Hi, we need a 1 kW permanent-magnet AC servo motor, encoder included, for the belt drive of a big embroidery-machine maker. They want 10,000 a year. Every year they sit down with us and compare us with their other supplier, so it has to drop into their present machines with no rework. That fixes the front: 130 mm square flange, 110 h7 pilot 5 mm high, four 9 mm holes on a 145 mm circle, 22 h6 shaft reaching 57 mm out, 6 x 6 x 40 key, M6 thread in the end. Their cables end in size 28 round plugs, 4-pin for power and 15-pin for signals, and both must leave on the same side. There's 180 mm of room behind the mounting face, and one fitter lifts it in, so keep it under 8.5 kg.

It gives 4 N m all day at 2,500 rpm and 12 N m in bursts, from their 220 V three-phase drive (4 A continuous, 12 A peak). The belt pulls 490 N at the middle of the key, and up to 196 N pushes the shaft inwards. Expect two shifts for five years, say 20,000 hours, in a 40 °C room with lint and oil about and no fan. They ask for IP65. It has to turn smoothly at crawling speed, because any lumpiness shows in the stitches. The drive wants 2,500 lines plus U, V, W commutation tracks, all differential on 5 V. Their mechanics change encoders and connectors themselves and don't solder.

We're a motor shop, as you know: good winders who lay coils by hand, but no needle-winding machine, and there's room in the toolroom plan for just one lamination die.

**Design reasoning**

**Torque inside 180 mm**

The rating agrees with itself: 4 N m at 262 rad/s is 1,047 W. The flange fixes the width, so the first question is how to fill it. Torque goes roughly with bore squared times stack length. I take a stator 120.2 mm outside, 74 mm in the bore and 48 mm long. At 4 N m the pull on the bore is 4 / 0.037 = 108 N over 11,160 mm², about 10 kPa, which is modest for a motor with no fan. A slimmer core with a 60 mm bore would need 48 x (74/60)² = 73 mm of stack. That adds 25 mm, and the motor would end 188 mm behind its face. The wide, short core wins.

The length then adds up as 14 mm of flange, 90 mm of housing, 10.5 mm of rear shield and 48.5 mm of encoder cover: 163 mm.

**A winding that people can lay and stitches can't feel**

Tooth-wound coils would shorten the heads, but in half-closed slots they want the needle winder that we don't have. With distributed coils, the plain choice for 8 poles is 24 slots, and its cogging repeats only 24 times a turn, in strong steps. Eighteen slots with 8 poles give 72 weaker ones, and each coil spans only two slots. The price is a lap winding of 18 equal coils, laid one by one, with the first two half lifted until the last two lie under them. Our winders can do that. Magnets with a loaf section, 4 mm thick in the middle and 1.5 mm at the edges, soften the cogging further.

Each coil has 28 turns of 0.95 mm wire, six coils in series per phase. I estimate 72 V per 1,000 rpm, still to be tested. That makes 180 V at full speed and leaves 40 V of the drive's 220 V for the winding's own drop. It also gives 1.73 x 72 / 104.7 = 1.19 N m per ampere, so 4 N m needs about 3.4 A and 12 N m about 10 A, before losses. At 4 A the wire carries 5.6 A/mm², and with 1.7 ohm between leads the copper makes 3 x 0.85 x 4² = 41 W when cold.

One die makes both laminations, in 0.5 mm M400-50A: the rotor's sheet drops out of what becomes the stator's bore. Each stack has 96 sheets.

**Getting the heat out and keeping the oil out**

A bare square stack between two shields would cool well, but IP65 would then hang on 95 joints between sheets. A die-cast finned frame needs draft: 1° over 90 mm takes 1.6 mm off each flank, and my fins are only 2.2 mm thick. So the housing is a 6063 extrusion, 129 mm across, with 56 grooves that add about 0.04 m² of surface.

The core is shrunk in, 0.2 mm tight, with no pin. At 160 °C the 120 mm seat grows 0.39 mm, which clears the largest core. In service the aluminium grows more than the steel. With the frame at 100 °C and the core at 110 °C, the loosest pair keeps only one to two hundredths. Over a wall of about 3 mm that is still roughly 0.4 MPa on 18,100 mm², and at a friction of 0.15 it holds some 65 N m against 12. Another 10 °C in both takes 0.013 mm more, which could be all of it; the fit must then be tighter.

Both shields, the encoder cover and the connector pedestal are pressure die-cast in A380. At 10,000 a year that is worth the dies. A front shield milled from solid would start as a block of 1.15 kg, more than both cored shields together. Casting asks for draft, even walls and coring from behind, and the fits are machined afterwards.

Each shield has a spigot with an O-ring. Cover, pedestal and receptacles have 1 mm nitrile gaskets in 0.8 mm gaps, beside faces that meet metal to metal. Those faces limit the squeeze and carry the earth; it enters each receptacle's painted shell by a screw and a toothed washer. The shaft seal sits with its spring side outwards, against the machine's oil.

**The belt's pull**

The load acts 34.5 mm ahead of the face, and the bearings' centres lie 13 and 102.3 mm behind it. The front one therefore carries 490 x 136.8 / 89.3 = 751 N and the rear one 261 N. The front bearing is a 6205, clamped in its shield by a steel retainer, so that heat growth shifts the shaft's rear end and hardly the pulley. The rear 6204 slides against a wave washer of 220 N, more than the 196 N of thrust.

For the front bearing I count 0.56 x 751 + 2 x 220 = 860 N. With a capacity of 14 kN that gives (14,000/860)³ = 4,300 million turns, or 29,000 h at full speed. A slimmer 6005, at about 11 kN, reaches only some 14,000 h.

The shaft is C45. In the circlip groove, 23.9 mm across, the belt's 19.6 N m makes 15 MPa, or about 45 at the notch against over 200 in fatigue, so fits and shoulders set the diameters, not strength. The rotor pack is riveted between two aluminium end rings and pressed on without a key, 0.01 to 0.095 mm tight. Eight magnets are bonded on its flats under a glass-fibre band. At full speed each pulls outwards with only 0.025 x 0.034 x 262² = 58 N, so the band is there for the day a bond ages. The running gap is 0.7 mm.

**Wiring that a mechanic can undo**

The encoder is a bought unit with a hollow hub, drawn onto a 1:10 cone by one M4 screw. A solid-shaft encoder behind a 20 mm coupling would sit some 15 mm further back and take the motor to about 178 mm, with hardly any slack left in the 180.

A 1:10 cone holds by itself, and a plain hub has nothing to press it off. So the encoder is ordered with an M5 thread in its hub, wide enough for the M4 screw to pass through. With that screw out, an M5 x 25 screw goes in and pushes against the centre in the shaft's end. At a friction of 0.15 the cone lets go at (0.15 - 0.05) / (0.15 + 0.05) = 0.5 times the pull that drew it on. If age doubles the friction, it takes (0.30 - 0.05) / 0.20 = 1.25 times. An M5 screw bears 14.2 / 8.8 = 1.6 times as much as an M4.

Both receptacles come wired from the bench, with connectors on their leads. The signal receptacle lifts off, its plug comes out of the encoder through the opening, and then the cover can go. The power receptacle stands on the pedestal, which has room for a latched three-pole connector of 13 A, against 12 A peak. Its earth lead has no plug: a lug goes straight to the housing.

**Order of assembly**

1. Wind, lace and varnish the stator. Drop it into the hot housing from the rear.
2. Press the pack on the shaft, then bond, band and balance. Press on the rear bearing, then the front shield with its clamped bearing, and fit the circlip.
3. Guide the rotor in on a fixture, because the magnets pull hard. Close the rear shield and press in the seal.
4. Fit the pedestal and power receptacle, then the encoder, phased with direct current in the winding. Cover and signal receptacle follow; caps, key and label come last.

**Check against the brief**

- Flange, pilot, holes, shaft, key and thread: met, as given, but a 24.8 mm step takes the shaft's first 7 mm. If the buyer's pulley touches it, it must be shortened.
- Length: met, 163 mm. The slack cap chain hangs a few millimetres further, well inside 180.
- Mass: met, about 7 kg against 8.5.
- 4 N m at 2,500 rpm and 12 N m in bursts: to be tested. On my estimate of the voltage the drive's current is enough for both when cold. Magnets at 100 °C are some 9% weaker, so 4 N m takes 3.7 of the 4 A before losses. Near full speed the winding's inductance may keep the peak below 12 N m. Both must be worked out before the turns are fixed.
- Continuous duty at 40 °C without a fan: to be tested with lint in the grooves, once the iron's losses are worked out. There is no temperature sensor, so overload protection is left to the drive.
- 490 N and 20,000 h: met by calculation for the bearings' fatigue, with 29,000 h at the front one, which carries more. The life of the grease and of the seal's lip is to be tested, the grease's also calculated at its temperature.
- 196 N inwards: met for strength, as the front bearing is held both ways and its circlip's groove sees 5 MPa. Freedom from end play holds only at nominal sizes: the washer gives about 180 N per mm, so a seat 0.13 mm too deep drops it below the thrust. The front bearing then takes the rest, within its own small play. With frame and shaft both at 100 °C, the aluminium's greater growth adds 0.1 mm. So the washer must be stronger: about 250 N, which still leaves the front bearing some 23,000 h.
- IP65: to be tested. The shaft's exit rests on a single lip and is the weakest place; if it leaks, it needs a second lip.
- Smoothness: to be tested, after a calculation of the cogging.
- Plugs on one side, encoder signals: met, but pin order and the 8 poles are to be agreed with the buyer.
- Changes without soldering: met for the wiring. A new encoder must still be phased with direct current. By calculation the M5 screw presses the old one off its cone, but freeing one that has aged there is to be tested. The thread in the hub may make the encoder a dearer special.
- One lamination die, no winding machine: met, at the price of slow hand work on 18 coils. Whether that yields 180,000 coils a year isn't shown: hours and cost are still to be reckoned.

design.py (build123d, millimetres) builds the pieces and their assembly, and ends with product, the parts list, where each made piece names the folder of its shop programs. Its other words: bodies: what moves as one, the first standing still; joins: how the copies of a body hold; joints: a tree, each at 0 in the pose drawn; cables: drawn only; order: each copy with the way it comes from, and how far; show: about six seconds of the product at work; yearly: how many are made in a year; spec: the ratings, loads, sizes and flows of such a product; drives: what moves each axis; tolerances: datums, sizes and fits that matter, by piece. Part 1 of 3:

FILE: design.py
"""Permanent-magnet AC servo motor, 130 mm flange: 1 kW, 4 N m at 2500 rpm, with a 2500-line encoder.

Pieces on the motor's axis are built about z, which points to the rear, with y up. Places along the axis count from the mounting face.
"""

import math

from build123d import *


# ---------------------------------------------------------------- general
FRAME = 130
AXIS_HEIGHT = FRAME / 2
STOCK = 0.6  # on the turned faces of the shields
FACE_STOCK = 0.8  # on the milled faces of cover and pedestal
LEAD_IN = 0.5
DRAFT = 1.5
LIGHT_DRAFT = 1
CORE_DRAFT = 3
PIN_DRAFT = 2
CAST_FILLET = 1
EDGE_BREAK = 0.4
SHIELD_FILLET = 1.5
GASKET = 1
GASKET_GAP = 0.8  # squeezed by a fifth; cover, pedestal and receptacles then seat metal on metal, which earths them
PITCH = {3: 0.5, 4: 0.7, 5: 0.8, 6: 1}
CLEARANCE = {3: 3.4, 4: 4.5, 5: 5.5}
DRILL_POINT = 118
SPRING_WASHERS = {3: (6.2, 1.3, 0.8), 4: (7.6, 1.5, 0.9)}  # DIN 127 B, under pan heads: across, width, thickness
TOOTHED_WASHERS = {3: (6, 3.2, 0.4), 4: (8, 4.3, 0.5)}  # DIN 6798 A, in the earth's path: across, bore, thickness
SQUARE_WASHERS = {4: (7, 1.2, 1.2), 5: (8.8, 1.6, 1.6)}  # DIN 7980, under socket heads

# ---------------------------------------------------------------- front shield (130 servo flange: pilot 110 h7, 4 x M8 on a 145 circle)
FLANGE_T = 14
FLANGE_CORNER = 9
PILOT_D, PILOT_H = 109.98, 5
MOUNT_CIRCLE, MOUNT_HOLE = 145, 9
RECESS_D, RECESS_DEPTH = 99, 4
HUB_D, HUB_H = 63.5, 4
FRONT_RIB = 3.5
FRONT_WEB, TROUGH_W, TROUGH_FLOOR = 4.5, 3.2, 3.5  # the web follows the recess, and dips behind the pilot ring
SHIELD_SCREW_CIRCLE, SHIELD_SCREW_ANGLE = 136, 59
FRONT_SINK_D, FRONT_SINK = 10.5, 7
SPIGOT_H, SPIGOT_WALL, SPIGOT_PLAY = 5, 2.8, 0.04
O_RING_CORD = 1.5
O_GROOVE_AT, O_GROOVE_W, O_GROOVE_DEPTH = 1.5, 2, 1.2
SEAL_D, SEAL_OD, SEAL_W = 25, 40, 7
SEAL_FLOOR = 3.5
SEAL_LIP_D = 36
FRONT_BEARING = (25, 52, 15)  # 6205, the fixed bearing
FRONT_BEARING_AT = 5.5
FRONT_BEARING_END = FRONT_BEARING_AT + FRONT_BEARING[2]
FRONT_SEAT_D = FRONT_BEARING[1] + 0.01  # H7
FRONT_SHOULDER_D, SHOULDER_RELIEF = 45, 0.5
BEARING_NIP = 0.2  # the outer ring stands so far out of its seat, and the retainer clamps it with 1 kN or more
FRONT_BOSS_D, FRONT_BOSS_END = 60, FRONT_BEARING_END - BEARING_NIP
RETAINER_D, RETAINER_T, RETAINER_CIRCLE, RETAINER_THREAD, RETAINER_DRILL = 71, 2, 62, 9.5, 11.5
HUB_POCKET_D, HUB_POCKET_FLOOR, SHOULDER_LAND = 44.4, 0, 6  # cored between the four lands of the bearing's shoulder
INNER_RIB, RIM_WALL, RING_D, SOLID_FLAT, POCKET_CORNER = 3.5, 2.2, 122, 22, 1  # the corners of both shields are cored from behind
FLANGE_POCKET_FLOOR, MOUNT_BOSS_D, SINK_BOSS_D = 4.5, 15, 14.6

# ---------------------------------------------------------------- housing
HOUSING_AT, HOUSING_L = FLANGE_T, 90
HOUSING_W, HOUSING_ARM = 129, 82
GROOVE_W, GROOVE_FIRST, GROOVE_PITCH, GROOVES = 2.5, 3.9, 4.7, 8  # on each half of a side
GROOVE_ROOT_D, GROOVE_DEEPEST, GROOVE_OVER_SCREW = 126.6, 7, 2.4
LAND_GROOVES = 4  # left out on each half of the top, for the label and the pedestal
FLUTES, FLUTE_W, FLUTE_DEPTH = (52.5, 57, 61.3), 2.2, 1.2  # in the flanks of the arms
FIN_TIP = 0.4
EXTRUDED_BORE = 116.5
FRONT_REGISTER, STATOR_SEAT, REAR_REGISTER = 118, 120, 121
SHIELD_THREAD, SHIELD_DRILL = 14, 17
LEAD_HOLE = 16
SKIM, SKIM_OUTLINE = 0.2, (42, 46, 6.5)  # one flat across the land for the pedestal's gasket, its pad and the earth lug: length, width, corner
DOWEL_D, DOWEL_L, DOWEL_SPAN, DOWEL_DEPTH, DOWEL_DRILL, DOWEL_PLAY = 3, 6, 27, 3.5, 4.1, 0.1  # two pins locate the pedestal
DOWEL_SEAT_D = DOWEL_D - 0.02  # reamed under size, so that no pin works loose among the terminals

# ---------------------------------------------------------------- rear shield
REAR_AT, REAR_T, REAR_ARM, REAR_CORNER = HOUSING_AT + HOUSING_L, 10.5, 84, 1.5
REAR_WEB, ARM_POCKET_FLOOR = 4.5, 3.5
REAR_SINK_D, REAR_SINK = 9.5, 7
REAR_BEARING = (20, 47, 14)  # 6204, the floating bearing
REAR_SEAT_D, REAR_SEAT_FLOOR = REAR_BEARING[1] + 0.02, 7.5  # G7, so that the ring slides
REAR_BOSS_D, REAR_BOSS_H = 56, 9.5
REAR_SHAFT_HOLE = 16
WAVE_OD, WAVE_ID, WAVE_T, WAVE_H, WAVE_FREE = 46.6, 39.2, 0.8, 2.2, 3.4  # its 220 N exceed the rated thrust, so the shaft has no end play
REAR_BEARING_END = REAR_AT + REAR_SEAT_FLOOR - WAVE_H
REAR_BEARING_AT = REAR_BEARING_END - REAR_BEARING[2]
COVER_REGISTER, REGISTER_PLAY, REGISTER_ID, REGISTER_H = 80, 0.1, 73, 3.5
COVER_SCREW_CIRCLE, COVER_THREAD, COVER_DRILL = 98, 7.4, 8.6
WING_SCREW_CIRCLE, WING_THREAD, WING_DRILL = 61, 6.5, 8.5
SCREW_BOSS_D = {3: 7, 4: 9}

# ---------------------------------------------------------------- encoder cover
COVER_AT, COVER_L = REAR_AT + REAR_T, 48.5
COVER_D, COVER_END_D, COVER_EDGE, COVER_WALL = 85, 81.6, 3, 3
COVER_BORE = 79
COVER_FOOT, COVER_FOOT_T, COVER_FOOT_CORNER = 88, 5, 12
COVER_REBATE, COVER_REGISTER_DEPTH, COVER_GASKET_D, COVER_GASKET_BORE = 90, 4.5, 87, 80.4
COVER_RIB_L, COVER_RIB_T, COVER_RIB_REACH = 38, 3, 43.4
COVER_PAD = 17
SIDE_RIBS = (13.2, -13.2, -18.9, -24.6)
UPRIGHT_RIB_AT, UPRIGHT_RIB_REACH = 27.5, 41.5
SEAT_TOP, SEAT_L, SEAT_W = 51.5, 43, 42.6
SEAT_CENTRE = SEAT_L / 2
SEAT_POCKET = 24

# ---------------------------------------------------------------- pedestal, receptacles, caps
PEDESTAL_AT, PEDESTAL_W, PEDESTAL_H, PEDESTAL_CORNER = 80.5, 42, 24.5 + SKIM, 2.5
PEDESTAL_FLOOR = 3
PEDESTAL_PAD, PAD_CORNER, PAD_H, PAD_PLAY = 33, 6.5, GASKET_GAP, 1  # stands through the gasket
PEDESTAL_SCREWS = (14, 26)  # along and across the motor
POCKET_W, POCKET_BOSS_D = 35.5, 7.8
STOP_D, STOP_STOCK = 5, 0.3  # four bare pads stand through a receptacle's gasket: they locate it, limit its squeeze and earth the shell
GROMMET_AT, GROMMET_HOLE, GROMMET_BORE, GROMMET_OD, GROMMET_BARB, GROMMET_LIP = 7, 12, 8, 16, 13.2, 2
EARTH_AT, EARTH_WINDOW_AT, EARTH_WINDOW = (-8.5, -2), (-8.5, 0), 13.5  # the earth screw goes into the housing itself
LUG_T, LUG_REACH, LUG_BARREL, LUG_H, LUG_ANGLE = 0.8, 6, 2.8, 5, 90
WIRE_D, SLACK_R = 1.5, 4.8  # power leads of 0.75 mm2, and their loose turns in the pedestal
PHASE_PLUG_AT, PHASE_PITCH, PHASE_PLUG, PHASE_MATED, PHASE_ENTRY = (0, -9.6, 12.3), 3, (13, 4.4, 9.4), 21, 6
PEG_AT, PEG_HOLE, PEG_GRIP, PEG_L = (-1, -8.6), DOWEL_D + DOWEL_PLAY, 0.2, 2.5  # the mated connector is pegged to the floor, so that it doesn't hang on its leads
SOCKET_W, SOCKET_T, SOCKET_HOLES = 40, 3.5, 31  # size 28 circular receptacle
SOCKET_D, SOCKET_H, SOCKET_BORE = 33, 23.5, 28.5
SOCKET_BACK_D, SOCKET_BACK, INSERT_D, INSERT_TOP = 28, 3, 25, 8
CUP_END, PIN_END = 6, 19
SOCKET_THREAD, SOCKET_DRILL = 7, 9
GASKET_PROUD, GASKET_PLAY = 0.2, 0.2
POWER_PINS = [(-5, 5), (5, 5), (5, -5), (-5, -5)]  # earth, U, V, W
SIGNAL_RINGS = ((18, 10, 0), (8, 5, 18))  # circle, pins, first angle
WASHER_D, WASHER_BORE, WASHER_T = 7, 3.2, 0.5
CAP_RIM_D, CAP_RIM_T, CAP_SKIRT_D, CAP_H, CAP_TOP = 38.2, 2.2, 36.4, 13, 1.5
CAP_GRIP, CAP_GRIP_L, CAP_PLAY = 0.6, 3, 0.2  # a band in the thin skirt stretches over the thread, and still grips one that is 0.3 under size
CAP_RIBS, CAP_RIB_D, CAP_RIB_H = 48, 1.2, 0.15
CAP_LUG_D, CAP_LUG_H, CAP_EYE_D, CAP_EYE_AT = 4.6, 4.4, 2, 2
CHAIN_WIRE, LINK_W, LINK_PITCH, CHAIN_RING_R, CHAIN_HOOK_R = 0.8, 3.4, 4.6, 3.6, 2.2
TAG_ANGLE, TAG_T, TAG_EAR, TAG_W, TAG_EYE, TAG_EYE_D = -45, 1.2, 6, 4.2, 2.6, 1.6
POWER_RING_ANGLE, SIGNAL_RING_ANGLE = 85, 100
POWER_CHAIN = [(3.3, 4.3, 2), (9.5, 6.5, 2.1), (16, 8.3, 3.1), (20.4, 8.2, 0.3), (22, 8.5, -6)]  # from the middle of the cap's top
SIGNAL_CHAIN = [(2.6, 3.2, 2), (9, 1.8, 2.1), (17, 2.3, 3), (22.2, 2.4, -0.5), (23.5, 5, -7)]
CHAIN_BIGHT = [(25, 9, -15), (27, 12, -22), (26, 16, -21), (23, 15, -16)]  # slack to take the cap off
LABEL_AT, LABEL_L, LABEL_W, LABEL_T, LABEL_CORNER = 44, 30, 39, 0.2, 2

# ---------------------------------------------------------------- stator: 18 slots, two layers
SHEET, LAMINATIONS = 0.5, 96
STACK = SHEET * LAMINATIONS
STACK_AT = HOUSING_AT + (HOUSING_L - STACK) / 2
STATOR_OD, STATOR_BORE = STATOR_SEAT + 0.2, 74  # shrunk in with the housing at 160 C
STATOR_OD_BAND = 0.055  # plus or minus: the smallest core stays tight with the winding at its class limit
SLOTS, TOOTH, SLOT_MOUTH, SLOT_TOP, SLOT_CENTRE = 18, 7, 2.6, 38.5, 46.5  # the centre of its round bottom
SLOT_ANGLE = 360 / SLOTS
SLOT_R = SLOT_CENTRE * math.sin(math.radians(SLOT_ANGLE / 2)) - TOOTH / 2
SLOT_BOTTOM = SLOT_CENTRE + SLOT_R
WELD_NOTCHES, WELD_NOTCH_D = 6, 3
FILM, FILM_CORNER, LINER_PROUD = 0.25, 1, 3
WEDGE_T, WEDGE_LEG = 0.5, 2.5
LAYER_SPLIT, SEPARATOR_W = 45.2, 8
HEAD_OUTER, HEAD_INNER, HEAD_T, HEAD_GAP, HEAD_H, HEAD_SPAN = 52, 41.2, 4.3, 5.5, 13.5, 44
PAPER_SPAN = 30  # of the phase paper between two heads
PHASES = "UWUWVWVUV" * 2  # coil by coil, every third one forward and the others reversed; six in series give 72 V per 1000 rpm and 1.7 ohm between leads
LINK_AT, LINK_LIFT, LINK_D = {"U": -17, "V": 17, "W": 0}, 1.1, 1.3  # where on a coil's head the sleeved links of each phase leave
TAPE_W, TAPE_T = 2, 0.4
SPLICE_R, SPLICE_W, SPLICE_T, SPLICE_L, SPLICE_ANGLE = 47, 5.5, 3, 14, 90

# ---------------------------------------------------------------- rotor: 8 poles
POLES, ROTOR_D, MAGNET_SEAT = 8, 69.2, 32
MAGNET_L, MAGNET_W, MAGNET_T, MAGNET_EDGE, MAGNET_PLAY = STACK - SHEET, 22, 4, 1.5, 0.2  # short enough for a pack that lacks a sheet
BAND_OD = 72.6
CORE_BORE, RIVET_CIRCLE, RIVET_D, RIVET_PLAY, RIVET_HEAD = 30, 48, 4, 0.1, (7, 2.4)
CORE_BORE_BAND = 0.035  # plus or minus: the largest bore still grips the shaft
END_RING_D, END_RING_T, END_RING_PLAY = 71, 3, 0.1
BALANCE_CIRCLE, BALANCE_HOLE = 58, 6  # pockets for balancing putty, up to 7 g mm each
PACK_AT, PACK = STACK_AT - END_RING_T, STACK + 2 * END_RING_T

# ---------------------------------------------------------------- shaft
SHAFT_D, SHAFT_OUT, SHAFT_SHOULDER, SHAFT_CHAMFER = 21.99, 57, 7, 0.7  # 22 h6
KEY, KEY_DEPTH, KEY_FROM_END, KEY_ANGLE = (6, 6, 40), 3.5, 2.5, 245  # DIN 6885 A
KEYWAY_W, KEYWAY_L = KEY[0] - 0.035, KEY[2] + 0.2  # 6 P9: the key sits tight
END_THREAD, END_DRILL = 22, 26
CENTRES, CENTRE_ANGLE, GUARD_D, GUARD_ANGLE = {4: (4.3, 3.2, 6.7), 6: (6.4, 5, 9.6)}, 60, 10.5, 120  # DIN 332 D: bore, its depth, mouth of the cone
TRACK_D, TRACK_END, TRACK_RAMP = SEAL_D - 0.2, 1.5, 1  # the bearing passes the seal's track without touching it
FRONT_JOURNAL, REAR_JOURNAL = FRONT_BEARING[0] + 0.01, REAR_BEARING[0] + 0.01  # k5
SHAFT_CLIP_GROOVE, SHAFT_CLIP_SLOT, SHAFT_CLIP_T = 23.9, 1.3, 1.2  # DIN 471 25 x 1.2
FRONT_ABUTMENT_D, COLLAR_D, COLLAR_AT, REAR_ABUTMENT_D = 31, 34, 25, 26
CORE_SEAT_D, CORE_SEAT_END = CORE_BORE + 0.06, PACK_AT + PACK + 2.5  # h6; the riveted pack is pressed on at 200 C
NECK_D, TAPER_AT, TAPER_D, TAPER_L, TAPER = 14, 117, 9, 13, 0.1  # the encoder's 9 mm 1:10 cone
TAIL_THREAD, TAIL_DRILL = 13.5, 16
RELIEF_W, RELIEF_DEPTH = 2, 0.3

# ---------------------------------------------------------------- encoder
ENCODER_AT, ENCODER_D, ENCODER_L = TAPER_AT + 2, 48, 34
ENCODER_BODY_L, ENCODER_HUB_D, ENCODER_HUB_L, ENCODER_SCREW_SEAT, BOARD_T = 21, 15, 32, 20, 1.6
JACK_THREAD = 5  # the hub's M4 screw passes through it; an M5 x 25 screw in its place presses the hub off the cone
WING_T, WING_W, WING_FROM, WING_TO = 0.3, 18, 25.5, 35.5
SIGNAL_PLUG, SIGNAL_PLUG_AT, SIGNAL_PLUG_FROM, SIGNAL_ENTRY = (16, 4, 13), 26, 15, 5.5  # 2 x 8 poles; it faces the receptacle, and is reached through its pocket
SIGNAL_PITCH, CORE_D, FOLD_R, FOLD_REACH = 2, 0.8, 3, 12


# ================================================================ helpers
def polar(r, angle):
    return r * math.cos(math.radians(angle)), r * math.sin(math.radians(angle))


def lean(height, angle=DRAFT):
    return height * math.tan(math.radians(angle))


def outline(points, plane=Plane.XY):
    """A face through corners (u, v) or (u, v, radius)."""
    with BuildSketch(plane) as face:
        Polygon(*[p[:2] for p in points], align=None)
        for u, v, radius in (p for p in points if len(p) > 2):
            fillet(face.vertices().sort_by_distance((u, v, 0))[0], radius)
    return face.sketch


def half_section(points):
    """Corners (r, z), to be revolved about z."""
    return outline(points, Plane.XZ)


def tapped_hole(size, thread, drilled):
    """The room of a blind tapped hole, from z = 0 down."""
    r, core = size / 2, (size - PITCH[size]) / 2
    with BuildPart() as room:
        revolve(half_section([(0, 0), (r, 0), (r, -thread), (core, -thread), (core, -drilled), (0, -drilled - lean(core, 90 - DRILL_POINT / 2))]), Axis.Z)
    return room.part


def centre_hole(size):
    """The room of a 60 degree centre in the mouth of a tapped hole, from z = 0 down."""
    bore, depth, mouth = CENTRES[size]
    cone = lean((mouth - bore) / 2, 90 - CENTRE_ANGLE / 2)
    with BuildPart() as room:
        revolve(half_section([(0, 0), (mouth / 2, 0), (bore / 2, -cone), (bore / 2, -depth), (0, -depth - lean(bore / 2, 90 - DRILL_POINT / 2))]), Axis.Z)
    return room.part


def core_pin(d, start, end):
    """The room that a drafted pin of the die leaves, d across at its root."""
    tip = d / 2 - lean(abs(end - start), PIN_DRAFT)
    with BuildPart() as room:
        revolve(half_section([(0, start), (d / 2, start), (tip, end), (0, end)]), Axis.Z)
    return room.part


def pockets(inner, outer, rib, depth, turn, draft=CORE_DRAFT, blend=SHIELD_FILLET):
    """The room between four ribs, from z = 0 down, drafted and blended at the floor."""
    with BuildPart() as room:
        with BuildSketch() as mouths:
            Circle(outer)
            Circle(inner, mode=Mode.SUBTRACT)
            with PolarLocations(0, 2, turn, 180):
                Rectangle(3 * outer, rib, mode=Mode.SUBTRACT)
            fillet(mouths.vertices(), blend + lean(depth, draft) + 0.2)
        extrude(amount=-depth, taper=draft)
        fillet(room.edges().group_by(Axis.Z)[0], blend)
    return room.part


def corner_pockets(rim, bosses, ribs, depth):
    """The room between a shield's rim and its round middle, less bosses (across, centre) and ribs (from, to), from z = 0 down."""
    with BuildPart() as room:
        with BuildSketch() as mouths:
            add(rim)
            Circle(RING_D / 2, mode=Mode.SUBTRACT)
            with PolarLocations(0, 2, 0, 180):
                Rectangle(FRAME, SOLID_FLAT, mode=Mode.SUBTRACT)
            for d, centre in bosses:
                with Locations(centre):
                    Circle(d / 2, mode=Mode.SUBTRACT)
            for start, end in ribs:
                SlotArc(Edge.make_line(start, end), INNER_RIB, mode=Mode.SUBTRACT)
            fillet(mouths.vertices(), POCKET_CORNER)
        extrude(amount=-depth, taper=PIN_DRAFT)
        fillet(room.edges().group_by(Axis.Z)[0], POCKET_CORNER / 2)
    return room.part


def post(d, height):
    """A drafted boss from z = 0 up, d across at its top."""
    with BuildPart() as boss:
        revolve(half_section([(0, 0), (d / 2 + lean(height, PIN_DRAFT), 0), (d / 2, height), (0, height)]), Axis.Z)
    return boss.part


def spokes(inner, outer, height, turn):
    """Four drafted ribs from z = 0 up."""
    with BuildPart() as ribs:
        with BuildSketch():
            with PolarLocations((inner + outer) / 2, 4, turn):
                Rectangle(outer - inner, INNER_RIB + 2 * lean(height, PIN_DRAFT))
        extrude(amount=height, taper=PIN_DRAFT)
    return ribs.part


def rim_at(piece, z):
    """The outer edges of the widest flat face at a height."""
    faces = piece.faces().filter_by(Plane.XY).filter_by_position(Axis.Z, z - 0.01, z + 0.01)
    return max(faces, key=lambda face: face.bounding_box().diagonal).outer_wire().edges()


def around(circle, count, start):
    return [polar(circle / 2, start + k * 360 / count) for k in range(count)]


def grid(a, b):
    return [(i * a / 2, j * b / 2) for i, j in ((1, 1), (-1, 1), (-1, -1), (1, -1))]


MOUNT_HOLES = around(MOUNT_CIRCLE, 4, 45)
SHIELD_SCREWS = around(SHIELD_SCREW_CIRCLE, 4, SHIELD_SCREW_ANGLE)
RETAINER_SCREWS = around(RETAINER_CIRCLE, 4, 0)
COVER_SCREWS = around(COVER_SCREW_CIRCLE, 4, 45)
WING_SCREWS = around(WING_SCREW_CIRCLE, 2, 0)
SOCKET_SCREWS = grid(SOCKET_HOLES, SOCKET_HOLES)
FOOT_SCREWS = grid(*PEDESTAL_SCREWS)
DOWELS = around(DOWEL_SPAN, 2, 90)
SIGNAL_PINS = [pin for ring in SIGNAL_RINGS for pin in around(*ring)]
UNDERSIDE = (180, 0, 0)
UPRIGHT = Location(Plane((0, 0, 0), x_dir=(0, 0, 1), z_dir=(0, 1, 0)))  # on top of a piece on the axis: z up, x to the rear


def spigot_profile(register, face, way):
    """Corners (r, z) of a shield's spigot with its O-ring groove, from the joint face outward."""
    r, floor = (register - SPIGOT_PLAY) / 2, register / 2 - O_GROOVE_DEPTH
    steps = [(r, 0), (r, O_GROOVE_AT), (floor, O_GROOVE_AT), (floor, O_GROOVE_AT + O_GROOVE_W), (r, O_GROOVE_AT + O_GROOVE_W), (r, SPIGOT_H - LEAD_IN), (r - LEAD_IN, SPIGOT_H)]
    return [(radius, face + way * z) for radius, z in steps]


# ================================================================ front shield
def front_shield_casting():
    pilot, recess, hub, boss = PILOT_D / 2 + STOCK, RECESS_D / 2, HUB_D / 2, FRONT_BOSS_D / 2
    spigot, inside = FRONT_REGISTER / 2 + STOCK, FRONT_REGISTER / 2 - SPIGOT_WALL
    web, back, spigot_end, boss_end = RECESS_DEPTH + FRONT_WEB, FLANGE_T + STOCK, FLANGE_T + SPIGOT_H, FRONT_BOSS_END + STOCK
    seal, seat, lip, shoulder = SEAL_OD / 2 - STOCK, FRONT_BEARING[1] / 2 - STOCK, SEAL_LIP_D / 2 - STOCK, FRONT_BEARING_AT + STOCK
    trough, seat_root = inside - lean(spigot_end - TROUGH_FLOOR, PIN_DRAFT), seat - lean(boss_end - shoulder)
    rim = RIM_WALL + lean(FLANGE_T, LIGHT_DRAFT)
    with BuildPart() as casting:
        with BuildSketch(Plane.XY.offset(-STOCK)):
            RectangleRounded(FRAME, FRAME, FLANGE_CORNER)
        extrude(amount=FLANGE_T + 2 * STOCK, taper=LIGHT_DRAFT)
        Cylinder(inside + 1, 4 * FLANGE_T, mode=Mode.SUBTRACT)
        # pilot ring, hub, bearing boss, web and spigot
        revolve(half_section([
            (inside + 2, -STOCK), (pilot, -STOCK), (pilot - lean(PILOT_H), -PILOT_H), (recess, -PILOT_H), (recess - lean(PILOT_H - HUB_H, CORE_DRAFT), -HUB_H),
            (seal, -HUB_H), (seal - lean(HUB_H + SEAL_FLOOR), SEAL_FLOOR - STOCK), (lip, SEAL_FLOOR - STOCK), (lip - 0.1, shoulder), (seat_root, shoulder), (seat, boss_end),
            (boss, boss_end), (boss + lean(boss_end - web), web, SHIELD_FILLET), (trough - TROUGH_W - lean(web - TROUGH_FLOOR, CORE_DRAFT), web, CAST_FILLET),
            (trough - TROUGH_W, TROUGH_FLOOR, CAST_FILLET), (trough, TROUGH_FLOOR, CAST_FILLET), (inside, spigot_end), (spigot, spigot_end), (spigot + lean(SPIGOT_H), FLANGE_T)]), Axis.Z)
        # four ribs behind the web, with the bosses of the retainer's screws
        with Locations((0, 0, TROUGH_FLOOR - 1)):
            add(spokes(boss, inside + 1.5, FLANGE_T - TROUGH_FLOOR, 0))
        with Locations(*[(*p, web - 1) for p in RETAINER_SCREWS]):
            add(post(SCREW_BOSS_D[4], boss_end - web + 1))
        # four ribs across the recess
        with Locations(Location((0, 0, -HUB_H), UNDERSIDE)):
            add(pockets(hub, recess - 0.1, FRONT_RIB, HUB_H + RECESS_DEPTH, 45), mode=Mode.SUBTRACT)
        # hub, corners and holes are cored
        with Locations((0, 0, shoulder)):
            add(pockets(HUB_POCKET_D / 2, seat_root + 0.05, SHOULDER_LAND, shoulder - HUB_POCKET_FLOOR, 0, CORE_DRAFT, CAST_FILLET / 2), mode=Mode.SUBTRACT)
        with BuildSketch(mode=Mode.PRIVATE) as corners:
            RectangleRounded(FRAME - 2 * rim, FRAME - 2 * rim, FLANGE_CORNER - rim)
        bosses = [*[(MOUNT_BOSS_D, p) for p in MOUNT_HOLES], *[(SINK_BOSS_D, p) for p in SHIELD_SCREWS]]
        ribs = [*zip(around(FRONT_REGISTER, 4, 45), around(1.5 * FRAME, 4, 45)), *zip(MOUNT_HOLES, SHIELD_SCREWS)]
        with Locations((0, 0, back)):
            add(corner_pockets(corners.sketch, bosses, ribs, back - FLANGE_POCKET_FLOOR), mode=Mode.SUBTRACT)
        with Locations(*MOUNT_HOLES):
            add(core_pin(MOUNT_HOLE - STOCK, back, -STOCK), mode=Mode.SUBTRACT)
        with Locations(*SHIELD_SCREWS):
            add(core_pin(FRONT_SINK_D - STOCK, -STOCK, FRONT_SINK - STOCK), mode=Mode.SUBTRACT)
        with Locations(*RETAINER_SCREWS):
            add(core_pin(3, boss_end, boss_end - RETAINER_THREAD), mode=Mode.SUBTRACT)
    return casting.part


def make_front_shield():
    pilot, seal, seat, lip = PILOT_D / 2, SEAL_OD / 2, FRONT_SEAT_D / 2, SEAL_LIP_D / 2
    relief, face = FRONT_BEARING_AT - SHOULDER_RELIEF, RETAINER_CIRCLE / 2 + SCREW_BOSS_D[4]
    with BuildPart() as shield:
        add(front_shield_casting())
        # mounting face and pilot; joint face and spigot
        revolve(half_section([(pilot - LEAD_IN, -PILOT_H), (pilot, LEAD_IN - PILOT_H), (pilot, 0), (FRAME, 0), (FRAME, -PILOT_H)]), Axis.Z, mode=Mode.SUBTRACT)
        revolve(half_section([(FRAME, FLANGE_T), *spigot_profile(FRONT_REGISTER, FLANGE_T, 1), (FRAME, FLANGE_T + SPIGOT_H)]), Axis.Z, mode=Mode.SUBTRACT)
        chamfer(rim_at(shield, 0), EDGE_BREAK)
        # seal seat, bearing seat and the face for the retainer
        revolve(half_section([
            (0, -HUB_H), (seal + LEAD_IN, -HUB_H), (seal, LEAD_IN - HUB_H), (seal, SEAL_FLOOR), (lip, SEAL_FLOOR), (lip, relief), (FRONT_SHOULDER_D / 2 - SHOULDER_RELIEF, relief),
            (FRONT_SHOULDER_D / 2, FRONT_BEARING_AT), (seat, FRONT_BEARING_AT), (seat, FRONT_BOSS_END - LEAD_IN), (seat + LEAD_IN, FRONT_BOSS_END),
            (face, FRONT_BOSS_END), (face, FRONT_BOSS_END + STOCK), (0, FRONT_BOSS_END + STOCK)]), Axis.Z, mode=Mode.SUBTRACT)
        with Locations(*[Location(p, UNDERSIDE) for p in MOUNT_HOLES]):
            CounterSinkHole(MOUNT_HOLE / 2, MOUNT_HOLE / 2 + EDGE_BREAK, FLANGE_T, 90)
        with Locations(*[Location(p, UNDERSIDE) for p in SHIELD_SCREWS]):
            CounterBoreHole(CLEARANCE[5] / 2, FRONT_SINK_D / 2, FRONT_SINK)
            CounterSinkHole(FRONT_SINK_D / 2, FRONT_SINK_D / 2 + EDGE_BREAK, FRONT_SINK, 90)
        with Locations(*[(*p, FRONT_BOSS_END) for p in RETAINER_SCREWS]):
            add(tapped_hole(4, RETAINER_THREAD, RETAINER_DRILL), mode=Mode.SUBTRACT)
    return shield.part


def make_bearing_retainer():
    with BuildPart() as plate:
        with BuildSketch():
            Circle(RETAINER_D / 2)
            Circle(FRONT_SHOULDER_D / 2, mode=Mode.SUBTRACT)
            with Locations(*RETAINER_SCREWS):
                Circle(CLEARANCE[4] / 2, mode=Mode.SUBTRACT)
        extrude(amount=RETAINER_T)
    return plate.part


# ================================================================ housing
def groove_depth(across):
    """The grooves follow the tube; those over a shield screw stay shallow."""
    if abs(across - SHIELD_SCREWS[0][0]) < GROOVE_PITCH:
        return GROOVE_OVER_SCREW
    return min(HOUSING_W / 2 - math.sqrt((GROOVE_ROOT_D / 2) ** 2 - across**2), GROOVE_DEEPEST)


def groove(width, depth, root):
    """The room between two round-tipped fins, from y = 0 down."""
    w, lip = width / 2, width / 2 + 1.5 * FIN_TIP
    return outline([(-lip, 1), (-lip, 0), (-w, 0, FIN_TIP), (-w, -depth, root), (w, -depth, root), (w, 0, FIN_TIP), (lip, 0), (lip, 1)])


def housing_section():
    """The extruded section: a tube with four finned arms. The underside is like the sides"""
    half, arm = HOUSING_W / 2, HOUSING_ARM / 2
    flute, cuts = groove(FLUTE_W, FLUTE_DEPTH, FIN_TIP), []
    for way in (1, -1):
        cuts += [Rot(0, 0, 90 * side) * Pos(way * arm, out) * Rot(0, 0, -90 * way) * flute for out in FLUTES for side in range(4)]
        for k in range(GROOVES):
            across = way * (GROOVE_FIRST + k * GROOVE_PITCH)
            gap = groove(GROOVE_W, groove_depth(across), 2 * FIN_TIP)
            cuts += [Rot(0, 0, 90 * side) * Pos(across, half) * gap for side in range(4) if side or k >= LAND_GROOVES]
    with BuildSketch() as section:
        Circle(half - 0.1)
        RectangleRounded(HOUSING_W, HOUSING_ARM, FIN_TIP)
        RectangleRounded(HOUSING_ARM, HOUSING_W, FIN_TIP)
        add(cuts, mode=Mode.SUBTRACT)
    return section.sketch


def dowel_hole():
    """Reamed to the pin's depth, from z = 0 down."""
    r, drilled = DOWEL_SEAT_D / 2, DOWEL_D / 2 - 0.1
    with BuildPart() as room:
        revolve(half_section([(0, 0), (r, 0), (r, -DOWEL_DEPTH), (drilled, -DOWEL_DEPTH), (drilled, -DOWEL_DRILL), (0, -DOWEL_DRILL - lean(drilled, 90 - DRILL_POINT / 2))]), Axis.Z)
    return room.part


PEDESTAL_SEAT = Pos(0, HOUSING_W / 2 - SKIM, PEDESTAL_AT - HOUSING_AT) * UPRIGHT


def make_housing():
    front, seat, rear = FRONT_REGISTER / 2, STATOR_SEAT / 2, REAR_REGISTER / 2
    stop = STACK_AT - HOUSING_AT
    with BuildPart() as housing:
        extrude(housing_section(), amount=HOUSING_L, dir=(0, 0, 1))
        # front register, stator seat with its shoulder, rear register
        revolve(half_section([
            (0, 0), (front + LEAD_IN, 0), (front, LEAD_IN), (front, stop), (seat, stop), (seat, stop + STACK + 1), (rear, stop + STACK + 3),
            (rear, HOUSING_L - LEAD_IN), (rear + LEAD_IN, HOUSING_L), (0, HOUSING_L)]), Axis.Z, mode=Mode.SUBTRACT)
        with Locations(*[Location(p, UNDERSIDE) for p in SHIELD_SCREWS], *[(*p, HOUSING_L) for p in SHIELD_SCREWS]):
            add(tapped_hole(5, SHIELD_THREAD, SHIELD_DRILL), mode=Mode.SUBTRACT)
        # the pedestal's seat: way for the phase leads, two pins, M3 for its screws, M4 for the earth
        with BuildSketch(Plane(PEDESTAL_SEAT)):
            RectangleRounded(*SKIM_OUTLINE)
        extrude(amount=SKIM, mode=Mode.SUBTRACT)
        for d, centres in ((LEAD_HOLE, [(GROMMET_AT, 0)]), (3, FOOT_SCREWS), (4, [EARTH_AT])):
            with Locations(*[PEDESTAL_SEAT * Pos(*p) for p in centres]):
                Hole(d / 2, depth=10)
        with Locations(*[PEDESTAL_SEAT * Pos(*p) for p in DOWELS]):
            add(dowel_hole(), mode=Mode.SUBTRACT)
    return housing.part


# ================================================================ rear shield
def rear_outline():
    """At the die's parting."""
    with BuildSketch() as plate:
        RectangleRounded(FRAME, REAR_ARM, REAR_CORNER)
        RectangleRounded(REAR_ARM, FRAME, REAR_CORNER)
        Circle(FRAME / 2 - 0.2)
        fillet([v for v in plate.vertices() if abs(math.hypot(v.X, v.Y) - FRAME / 2) < 0.5], CAST_FILLET)
    return plate.sketch


def rear_shield_casting():
    spigot, inside, boss = REAR_REGISTER / 2 + STOCK, REAR_REGISTER / 2 - SPIGOT_WALL, REAR_BOSS_D / 2
    seat, hole, web, back = REAR_BEARING[1] / 2 - STOCK, REAR_SHAFT_HOLE / 2, REAR_T - REAR_WEB, REAR_T + STOCK
    register, top, rim = COVER_REGISTER / 2 + STOCK, REAR_T + REGISTER_H, RIM_WALL + lean(REAR_T, LIGHT_DRAFT)
    with BuildPart() as casting:
        with BuildSketch(Plane.XY.offset(-STOCK)):
            add(rear_outline())
        extrude(amount=REAR_T + 2 * STOCK, taper=LIGHT_DRAFT)
        # spigot and bearing boss, and the room between them
        revolve(half_section([(0, 0), (spigot + lean(SPIGOT_H), 0), (spigot, -SPIGOT_H), (0, -SPIGOT_H)]), Axis.Z)
        revolve(half_section([(0, 0), (boss + 2, 0), (boss + 2, -REAR_BOSS_H), (0, -REAR_BOSS_H)]), Axis.Z)
        revolve(half_section([
            (boss, -REAR_BOSS_H), (boss + lean(REAR_BOSS_H + web), web, SHIELD_FILLET), (inside - lean(SPIGOT_H + web, CORE_DRAFT), web, SHIELD_FILLET),
            (inside, -SPIGOT_H), (inside, -REAR_BOSS_H)]), Axis.Z, mode=Mode.SUBTRACT)
        # four ribs with the bosses of the cover's screws; two bosses for the encoder's
        with Locations(Location((0, 0, web + 1), UNDERSIDE)):
            add(spokes(boss - 1, inside + 1, web, 45))
            with Locations(*COVER_SCREWS):
                add(post(SCREW_BOSS_D[4], web + 1.5))
            with Locations(*WING_SCREWS):
                add(post(SCREW_BOSS_D[3], web + 1.5))
        # register for the cover
        revolve(half_section([(REGISTER_ID / 2 - STOCK - lean(REGISTER_H, CORE_DRAFT), REAR_T), (register + lean(REGISTER_H), REAR_T), (register, top), (REGISTER_ID / 2 - STOCK, top)]), Axis.Z)
        # bearing seat, arms and holes are cored
        revolve(half_section([
            (0, -REAR_BOSS_H), (seat, -REAR_BOSS_H), (seat - lean(REAR_BOSS_H + REAR_SEAT_FLOOR), REAR_SEAT_FLOOR - STOCK), (hole - STOCK, REAR_SEAT_FLOOR - STOCK),
            (hole - STOCK - lean(4, CORE_DRAFT), back), (0, back)]), Axis.Z, mode=Mode.SUBTRACT)
        with BuildSketch(mode=Mode.PRIVATE) as arms:
            with PolarLocations(0, 2, 0, 180):
                Rectangle(FRAME - 2 * rim, REAR_ARM - 2 * rim)
        with Locations((0, 0, back)):
            add(corner_pockets(arms.sketch, [(SINK_BOSS_D, p) for p in SHIELD_SCREWS], [], back - ARM_POCKET_FLOOR), mode=Mode.SUBTRACT)
        with Locations(*SHIELD_SCREWS):
            add(core_pin(REAR_SINK_D - STOCK, back, back - REAR_SINK), mode=Mode.SUBTRACT)
    return casting.part


def make_rear_shield():
    seat, hole, top = REAR_SEAT_D / 2, REAR_SHAFT_HOLE / 2, REAR_T + REGISTER_H
    register = (COVER_REGISTER - REGISTER_PLAY) / 2
    with BuildPart() as shield:
        add(rear_shield_casting())
        # joint face and spigot; faces for cover and encoder; bearing seat
        revolve(half_section([(FRAME, 0), *spigot_profile(REAR_REGISTER, 0, -1), (FRAME, -SPIGOT_H)]), Axis.Z, mode=Mode.SUBTRACT)
        revolve(half_section([(FRAME, REAR_T), (register, REAR_T), (register, top - LEAD_IN), (register - LEAD_IN, top), (FRAME, top)]), Axis.Z, mode=Mode.SUBTRACT)
        revolve(half_section([
            (0, -REAR_BOSS_H), (seat + LEAD_IN, -REAR_BOSS_H), (seat, LEAD_IN - REAR_BOSS_H), (seat, REAR_SEAT_FLOOR), (hole, REAR_SEAT_FLOOR), (hole, REAR_T),
            (REGISTER_ID / 2, REAR_T), (REGISTER_ID / 2, top), (0, top)]), Axis.Z, mode=Mode.SUBTRACT)
        chamfer(rim_at(shield, REAR_T), EDGE_BREAK)
        with Locations(*[(*p, REAR_T) for p in SHIELD_SCREWS]):
            CounterBoreHole(CLEARANCE[5] / 2, REAR_SINK_D / 2, REAR_SINK)
        with Locations(*[(*p, REAR_T) for p in COVER_SCREWS]):
            add(tapped_hole(4, COVER_THREAD, COVER_DRILL), mode=Mode.SUBTRACT)
        with Locations(*[(*p, REAR_T) for p in WING_SCREWS]):
            add(tapped_hole(3, WING_THREAD, WING_DRILL), mode=Mode.SUBTRACT)
    return shield.part


# ================================================================ encoder cover and pedestal
def wiring_pocket(depth):
    """The room under a receptacle, between the bosses of its four screws, from z = 0 down."""
    with BuildPart() as room:
        with BuildSketch() as mouth:
            Rectangle(POCKET_W, POCKET_W)
            with Locations(*SOCKET_SCREWS):
                Circle(POCKET_BOSS_D / 2, mode=Mode.SUBTRACT)
            fillet(mouth.vertices(), CAST_FILLET)
        extrude(amount=-depth, taper=LIGHT_DRAFT)
        fillet(room.edges().group_by(Axis.Z)[0], CAST_FILLET / 2)
    return room.part


def gasket_rebate():
    """What is milled off a receptacle's seat round its four pads, from z = 0 up."""
    with BuildPart() as room:
        with BuildSketch():
            Rectangle(3 * SOCKET_W, 3 * SOCKET_W)
            with Locations(*SOCKET_SCREWS):
                Circle(STOP_D / 2, mode=Mode.SUBTRACT)
        extrude(amount=GASKET_GAP)
    return room.part


def cover_hollow():
    bore, depth = COVER_BORE / 2, COVER_L - COVER_WALL
    with BuildPart() as room:
        revolve(half_section([(0, -FACE_STOCK), (bore, -FACE_STOCK), (bore - lean(depth, 1.8), depth, COVER_EDGE - 1), (0, depth)]), Axis.Z)
    return room.part


SEAT_FACE = Pos(0, SEAT_TOP, SEAT_CENTRE) * UPRIGHT
SEAT_STOCK = GASKET_GAP + STOP_STOCK + lean(SEAT_L, LIGHT_DRAFT)


def cover_casting():
    base = Plane.XY.offset(-FACE_STOCK)
    with BuildPart() as casting:
        revolve(half_section([(0, -FACE_STOCK), (COVER_D / 2, -FACE_STOCK), (COVER_END_D / 2, COVER_L, COVER_EDGE), (0, COVER_L)]), Axis.Z)
        with BuildSketch(base):
            RectangleRounded(COVER_FOOT, COVER_FOOT, COVER_FOOT_CORNER)
        extrude(amount=COVER_FOOT_T + FACE_STOCK, taper=DRAFT)
        # seat for the receptacle
        with BuildSketch(base):
            Rectangle(SEAT_W, SEAT_TOP + SEAT_STOCK, align=(Align.CENTER, Align.MIN))
        extrude(amount=SEAT_L + FACE_STOCK, taper=LIGHT_DRAFT)
        # pads and ribs on both sides; the upright ribs run through to the underside
        with BuildSketch(base):
            Rectangle(2 * COVER_RIB_REACH, COVER_PAD)
            with Locations(*[(0, at) for at in SIDE_RIBS]):
                Rectangle(2 * COVER_RIB_REACH, COVER_RIB_T)
        extrude(amount=COVER_RIB_L + FACE_STOCK, taper=LIGHT_DRAFT)
        with BuildSketch(base):
            with GridLocations(2 * UPRIGHT_RIB_AT, 0, 2, 1):
                Rectangle(COVER_RIB_T, 2 * UPRIGHT_RIB_REACH)
        extrude(amount=COVER_RIB_L + FACE_STOCK, taper=LIGHT_DRAFT)
        add(cover_hollow(), mode=Mode.SUBTRACT)
        add(SEAT_FACE * Pos(0, 0, SEAT_STOCK) * wiring_pocket(SEAT_POCKET), mode=Mode.SUBTRACT)
    return casting.part


def make_encoder_cover():
    register = COVER_REGISTER / 2
    with BuildPart() as cover:
        add(cover_casting())
        split(bisect_by=Plane.XY)
        split(bisect_by=Plane(SEAT_FACE).offset(GASKET_GAP), keep=Keep.BOTTOM)
        add(SEAT_FACE * gasket_rebate(), mode=Mode.SUBTRACT)
        # rebate for the gasket, which leaves the foot's four corners standing; register
        revolve(half_section([
            (0, 0), (COVER_REBATE / 2, 0), (COVER_REBATE / 2, GASKET_GAP), (register + LEAD_IN, GASKET_GAP), (register, GASKET_GAP + LEAD_IN),
            (register, COVER_REGISTER_DEPTH), (0, COVER_REGISTER_DEPTH)]), Axis.Z, mode=Mode.SUBTRACT)
        with Locations(*COVER_SCREWS):
            Hole(CLEARANCE[4] / 2, depth=2 * COVER_FOOT_T)
        with Locations(*[SEAT_FACE * Pos(*p, GASKET_GAP) for p in SOCKET_SCREWS]):
            add(tapped_hole(3, SOCKET_THREAD, SOCKET_DRILL), mode=Mode.SUBTRACT)
    return cover.part


PEDESTAL_CAST_H = PEDESTAL_H + GASKET_GAP + STOP_STOCK


def pedestal_casting():
    with BuildPart() as casting:
        with BuildSketch(Plane.XY.offset(PEDESTAL_CAST_H)):
            RectangleRounded(PEDESTAL_W, PEDESTAL_W, PEDESTAL_CORNER)
        extrude(amount=-PEDESTAL_CAST_H - FACE_STOCK, taper=LIGHT_DRAFT)
        add(Pos(0, 0, PEDESTAL_CAST_H) * wiring_pocket(PEDESTAL_CAST_H - PEDESTAL_FLOOR), mode=Mode.SUBTRACT)
    return casting.part


def make_pedestal():
    with BuildPart() as pedestal:
        add(pedestal_casting())
        split(bisect_by=Plane.XY)
        split(bisect_by=Plane.XY.offset(PEDESTAL_H + GASKET_GAP), keep=Keep.BOTTOM)
        # rebates for both gaskets
        add(Pos(0, 0, PEDESTAL_H) * gasket_rebate(), mode=Mode.SUBTRACT)
        chamfer(rim_at(pedestal, PEDESTAL_H), EDGE_BREAK)
        with BuildSketch():
            Rectangle(PEDESTAL_W, PEDESTAL_W)
            RectangleRounded(PEDESTAL_PAD, PEDESTAL_PAD, PAD_CORNER, mode=Mode.SUBTRACT)
        extrude(amount=PAD_H, mode=Mode.SUBTRACT)
        for d, centres in ((GROMMET_HOLE, [(GROMMET_AT, 0)]), (EARTH_WINDOW, [EARTH_WINDOW_AT]), (CLEARANCE[3], FOOT_SCREWS), (DOWEL_D + DOWEL_PLAY, DOWELS), (PEG_HOLE, [PEG_AT])):
            with Locations(*centres):
                Hole(d / 2, depth=PEDESTAL_FLOOR)
        with Locations(*[(*p, PEDESTAL_H + GASKET_GAP) for p in SOCKET_SCREWS]):
            add(tapped_hole(3, SOCKET_THREAD, SOCKET_DRILL), mode=Mode.SUBTRACT)
    return pedestal.part


# ================================================================ shaft
TAIL_END = TAPER_AT + TAPER_L
KEY_AT = KEY_FROM_END + KEY[2] / 2 - SHAFT_OUT
KEYWAY_FLOOR = SHAFT_D / 2 - KEY_DEPTH
GROUND_SEATS = [  # diameter, from, to
    (SHAFT_D, -SHAFT_OUT, -SHAFT_SHOULDER), (TRACK_D, -SHAFT_SHOULDER, TRACK_END), (FRONT_JOURNAL, TRACK_END + TRACK_RAMP, FRONT_BEARING_END),
    (CORE_SEAT_D, PACK_AT, CORE_SEAT_END), (REAR_JOURNAL, REAR_BEARING_AT, REAR_BEARING_END)]
RELIEFS = [(FRONT_JOURNAL - 2 * RELIEF_DEPTH, FRONT_BEARING_END - RELIEF_W), (REAR_JOURNAL - 2 * RELIEF_DEPTH, REAR_BEARING_AT)]  # for the grinding wheel: diameter, from


def shaft_profile(stock=0.0):
    """Corners (r, z) from the output end to the encoder's cone; stock is left on what is ground."""
    out, track, front, core, rear = (d / 2 + stock for d, *_ in GROUND_SEATS)
    c = LEAD_IN
    return [
        (out - SHAFT_CHAMFER - stock, -SHAFT_OUT), (out, SHAFT_CHAMFER + stock - SHAFT_OUT), (out, -SHAFT_SHOULDER), (track - c - stock, -SHAFT_SHOULDER), (track, 3 * (c + stock) - SHAFT_SHOULDER),
        (track, TRACK_END), (front, TRACK_END + TRACK_RAMP), (front, FRONT_BEARING_END),
        (FRONT_ABUTMENT_D / 2, FRONT_BEARING_END), (FRONT_ABUTMENT_D / 2, COLLAR_AT), (COLLAR_D / 2, COLLAR_AT + (COLLAR_D - FRONT_ABUTMENT_D) / 2), (COLLAR_D / 2, PACK_AT),
        (core, PACK_AT), (core, CORE_SEAT_END - 3 * (c + stock)), (core - c - stock, CORE_SEAT_END), (REAR_ABUTMENT_D / 2, CORE_SEAT_END), (REAR_ABUTMENT_D / 2, REAR_BEARING_AT),
        (rear, REAR_BEARING_AT), (rear, REAR_BEARING_END - c - stock), (rear - c - stock, REAR_BEARING_END), (NECK_D / 2, REAR_BEARING_END), (NECK_D / 2, TAPER_AT - RELIEF_W),
        (TAPER_D / 2 + stock + TAPER * RELIEF_W / 2, TAPER_AT - RELIEF_W), (TAPER_D / 2 + stock - TAPER * TAPER_L / 2, TAIL_END)]


def make_shaft():
    with BuildPart() as shaft:
        revolve(half_section([(0, -SHAFT_OUT), *shaft_profile(), (0, TAIL_END)]), Axis.Z)
        for d, start, width in [*[(d, z, RELIEF_W) for d, z in RELIEFS], (SHAFT_CLIP_GROOVE, FRONT_BEARING_AT - SHAFT_CLIP_SLOT, SHAFT_CLIP_SLOT)]:
            with BuildSketch(Plane.XY.offset(start)):
                Circle(COLLAR_D)
                Circle(d / 2, mode=Mode.SUBTRACT)
            extrude(amount=width, mode=Mode.SUBTRACT)
        with BuildSketch(Plane((KEYWAY_FLOOR, 0, KEY_AT), x_dir=(0, 0, 1), z_dir=(1, 0, 0))):
            SlotOverall(KEYWAY_L, KEYWAY_W)
        extrude(amount=KEY[1], mode=Mode.SUBTRACT)
        with Locations(Location((0, 0, -SHAFT_OUT), UNDERSIDE)):
            add([tapped_hole(6, END_THREAD, END_DRILL), centre_hole(6)], mode=Mode.SUBTRACT)
            CounterSinkHole(1, GUARD_D / 2, END_THREAD, GUARD_ANGLE)
        with Locations((0, 0, TAIL_END)):
            add([tapped_hole(4, TAIL_THREAD, TAIL_DRILL), centre_hole(4)], mode=Mode.SUBTRACT)
    return shaft.part

# ================================================================ stator
def slot_half(u, inset=0.0):
    """Half the width of a slot at u from the axis, between parallel teeth."""
    half_angle = math.radians(SLOT_ANGLE / 2)
    return u * math.tan(half_angle) - (TOOTH / 2 + inset) / math.cos(half_angle)


def slot_room(top, inset):
    """A slot from a distance off the axis to its round bottom, set in from its wall."""
    r = SLOT_R - inset
    u, v = polar(r, 90 + SLOT_ANGLE / 2)
    with BuildSketch() as room:
        with BuildLine():
            Polyline((SLOT_CENTRE + u, v), (top, slot_half(top, inset)), (top, -slot_half(top, inset)), (SLOT_CENTRE + u, -v))
            ThreePointArc((SLOT_CENTRE + u, -v), (SLOT_CENTRE + r, 0), (SLOT_CENTRE + u, v))
        make_face()
    return room.sketch


def slot_punch():
    with BuildSketch() as slot:
        add(slot_room(SLOT_TOP, 0))
        fillet(slot.vertices().group_by(Axis.X)[0], FILM)
        with Locations((SLOT_TOP, 0)):
            Rectangle(2 * (SLOT_TOP - STATOR_BORE / 2 + 1), SLOT_MOUTH)
    return slot.sketch


WELD_NOTCH_AT = around(STATOR_OD + WELD_NOTCH_D / 3, WELD_NOTCHES, SLOT_ANGLE / 2)


def make_stator_lamination():
    slot = slot_punch()
    with BuildPart() as lamination:
        with BuildSketch():
            Circle(STATOR_OD / 2)
            Circle(STATOR_BORE / 2, mode=Mode.SUBTRACT)
            with PolarLocations(0, SLOTS):
                add(slot, mode=Mode.SUBTRACT)
            with Locations(*WELD_NOTCH_AT):
                Circle(WELD_NOTCH_D / 2, mode=Mode.SUBTRACT)
        extrude(amount=SHEET)
    return lamination.part


LINER_L = STACK + 2 * LINER_PROUD
LINER_TOP = SLOT_TOP + FILM


def make_slot_liner():
    with BuildPart() as liner:
        extrude(slot_room(LINER_TOP, 0), amount=LINER_L, dir=(0, 0, 1))
        extrude(slot_room(SLOT_TOP, FILM), amount=LINER_L, dir=(0, 0, 1), mode=Mode.SUBTRACT)
    return liner.part


def film_strip(length, width, thickness, corner):
    with BuildPart() as strip:
        with BuildSketch():
            RectangleRounded(length, width, corner)
        extrude(amount=thickness)
    return strip.part


def wedge_section():
    """A channel under the slot's mouth, whose legs overlap the liner."""
    back, tip = SLOT_TOP + WEDGE_T, SLOT_TOP + WEDGE_LEG
    half = [(SLOT_TOP, slot_half(SLOT_TOP, FILM), FILM_CORNER), (tip, slot_half(tip, FILM)), (tip, slot_half(tip, FILM + WEDGE_T)), (back, slot_half(back, FILM + WEDGE_T), FILM_CORNER - WEDGE_T)]
    return outline([*half, *[(u, -v, *radius) for u, v, *radius in half[::-1]]])


def make_slot_wedge():
    with BuildPart() as wedge:
        extrude(wedge_section(), amount=LINER_L, dir=(0, 0, 1))
    return wedge.part


def make_phase_separator():
    return film_strip(LINER_L, SEPARATOR_W, FILM, FILM_CORNER)


def head_radius(angle):
    """A coil's head runs from the bottom of one slot to the top of the next but one."""
    return (HEAD_OUTER + HEAD_INNER) / 2 - (HEAD_OUTER - HEAD_INNER) * angle / HEAD_SPAN


def head_arc(span):
    return Edge.make_three_point_arc(*[polar(head_radius(a), a) for a in (-span / 2, 0, span / 2)])


def make_phase_paper():
    """Between the heads of two coils, which are of different phases; z = 0 in its middle."""
    with BuildPart() as paper:
        with BuildSketch():
            SlotArc(head_arc(PAPER_SPAN), FILM)
        extrude(amount=(HEAD_H - HEAD_GAP) / 2, both=True)
    return paper.part


def make_coil():
    """28 turns of 0.95 wire; drawn as one bundle, z = 0 in its middle"""
    back = SLOT_TOP + WEDGE_T
    upper = outline([(u, way * slot_half(u, FILM), FILM_CORNER) for u, way in ((back, -1), (LAYER_SPLIT, -1), (LAYER_SPLIT, 1), (back, 1))]) - wedge_section()
    sides = [(-SLOT_ANGLE, slot_room(LAYER_SPLIT + FILM, FILM)), (SLOT_ANGLE, upper)]
    with BuildPart() as coil:
        with BuildSketch(Plane.XY.offset(STACK / 2 + HEAD_GAP)):
            SlotArc(head_arc(HEAD_SPAN), HEAD_T)
        extrude(amount=HEAD_H - HEAD_GAP, dir=(0, 0, 1))
        fillet(coil.edges().group_by(Axis.Z)[-1], 0.4 * HEAD_T)
        for angle, layer in sides:
            turned = Plane.XY.rotated((0, 0, angle))
            extrude(turned * layer, amount=LINER_L / 2, dir=(0, 0, 1))
            # the knuckle between slot and head
            r, skew, t = head_radius(angle), 0.3, 0.4 * HEAD_T
            neck = [(r + way * t - skew * v, v, FILM_CORNER) for way, v in ((-1, -2), (1, -2), (1, 2), (-1, 2))]
            root = [(layer.face().center().X + way * (t + 0.4), 1.4 * v, FILM_CORNER) for way, v in ((-1, -2), (1, -2), (1, 2), (-1, 2))]
            loft([outline(root, turned.offset(LINER_L / 2)), outline(neck, turned.offset(STACK / 2 + HEAD_GAP))])
        mirror(about=Plane.XY)
    return coil.part


def make_lacing():
    """Tape round the winding head at every tooth, z = 0 on the stack's end."""
    inner, outer = head_radius(SLOT_ANGLE / 2) - 0.6 * HEAD_T, head_radius(-SLOT_ANGLE / 2) + 0.6 * HEAD_T
    with BuildPart() as stitch:
        with BuildSketch(Plane.XZ):
            with Locations(((inner + outer) / 2, (HEAD_GAP + HEAD_H) / 2)):
                RectangleRounded(outer - inner + 2 * TAPE_T, HEAD_H - HEAD_GAP + 2 * TAPE_T, 2 * TAPE_T)
                RectangleRounded(outer - inner, HEAD_H - HEAD_GAP, TAPE_T, mode=Mode.SUBTRACT)
        extrude(amount=TAPE_W / 2, both=True)
    with BuildPart() as lacing:
        with BuildSketch(Plane.XY.offset(HEAD_H)):
            Circle(SPLICE_R + TAPE_W / 2)
            Circle(SPLICE_R - TAPE_W / 2, mode=Mode.SUBTRACT)
        extrude(amount=TAPE_T)
        with PolarLocations(0, SLOTS, SLOT_ANGLE / 2):
            add(stitch.part)
    return lacing.part


def sleeve(d, bore, length, closed=0.0):
    with BuildPart() as tube:
        Cylinder(d / 2, length, align=(Align.CENTER, Align.CENTER, Align.MIN))
        with Locations((0, 0, closed)):
            Cylinder(bore / 2, length, align=(Align.CENTER, Align.CENTER, Align.MIN), mode=Mode.SUBTRACT)
    return tube.part


def make_star_splice():
    with BuildPart() as splice:
        with BuildSketch():
            SlotOverall(SPLICE_W, SPLICE_T)
        extrude(amount=SPLICE_L)
        with BuildSketch(Plane.XY.offset(SPLICE_L)):
            SlotOverall(SPLICE_W - 1, SPLICE_T - 1)
        extrude(amount=-3, mode=Mode.SUBTRACT)
    return splice.part


# ================================================================ rotor
def rotor_outline():
    with BuildSketch() as rim:
        Circle(ROTOR_D / 2)
        with PolarLocations(MAGNET_SEAT, POLES):
            Rectangle(MAGNET_T, MAGNET_W + MAGNET_PLAY, align=(Align.MIN, Align.CENTER), mode=Mode.SUBTRACT)
    return rim.sketch


RIVETS, RIVET_HOLE = around(RIVET_CIRCLE, 4, 45), RIVET_D + RIVET_PLAY
BALANCE_HOLES = around(BALANCE_CIRCLE, POLES, 180 / POLES)


def make_rotor_lamination():
    with BuildPart() as lamination:
        with BuildSketch():
            add(rotor_outline())
            Circle(CORE_BORE / 2, mode=Mode.SUBTRACT)
            with Locations(*RIVETS):
                Circle(RIVET_HOLE / 2, mode=Mode.SUBTRACT)
        extrude(amount=SHEET)
    return lamination.part


def make_rotor_end_ring():
    """Two of them keep the riveted sheets flat, cover the magnets' ends, and are the planes in which the rotor is balanced to G2.5."""
    with BuildPart() as ring:
        with BuildSketch():
            Circle(END_RING_D / 2)
            Circle((CORE_SEAT_D + END_RING_PLAY) / 2, mode=Mode.SUBTRACT)
            for d, centres in ((RIVET_HOLE, RIVETS), (BALANCE_HOLE, BALANCE_HOLES)):
                with Locations(*centres):
                    Circle(d / 2, mode=Mode.SUBTRACT)
        extrude(amount=END_RING_T)
    return ring.part


def magnet_section():
    """A loaf: its thin edges keep the cogging low. North and south face outward in turn."""
    w = MAGNET_W / 2
    with BuildSketch() as loaf:
        with BuildLine():
            Polyline((MAGNET_EDGE, w), (0, w), (0, -w), (MAGNET_EDGE, -w))
            ThreePointArc((MAGNET_EDGE, -w), (MAGNET_T, 0), (MAGNET_EDGE, w))
        make_face()
    return loaf.sketch


def make_magnet():
    with BuildPart() as magnet:
        extrude(magnet_section(), amount=MAGNET_L, dir=(0, 0, 1))
    return magnet.part


def make_magnet_band():
    """Glass roving, whose resin fills the room between the magnets."""
    with BuildPart() as band:
        with BuildSketch():
            Circle(BAND_OD / 2)
            add(rotor_outline(), mode=Mode.SUBTRACT)
            with PolarLocations(MAGNET_SEAT, POLES):
                add(magnet_section(), mode=Mode.SUBTRACT)
        extrude(amount=STACK)
    return band.part


# ================================================================ gaskets, label, caps
SOCKET_CORNER = (SOCKET_W - SOCKET_HOLES) / 2
SOCKET_GASKET = (SOCKET_W + 2 * GASKET_PROUD, SOCKET_CORNER + GASKET_PROUD, [(SOCKET_BACK_D + 1, [(0, 0)]), (STOP_D + GASKET_PLAY, SOCKET_SCREWS)])
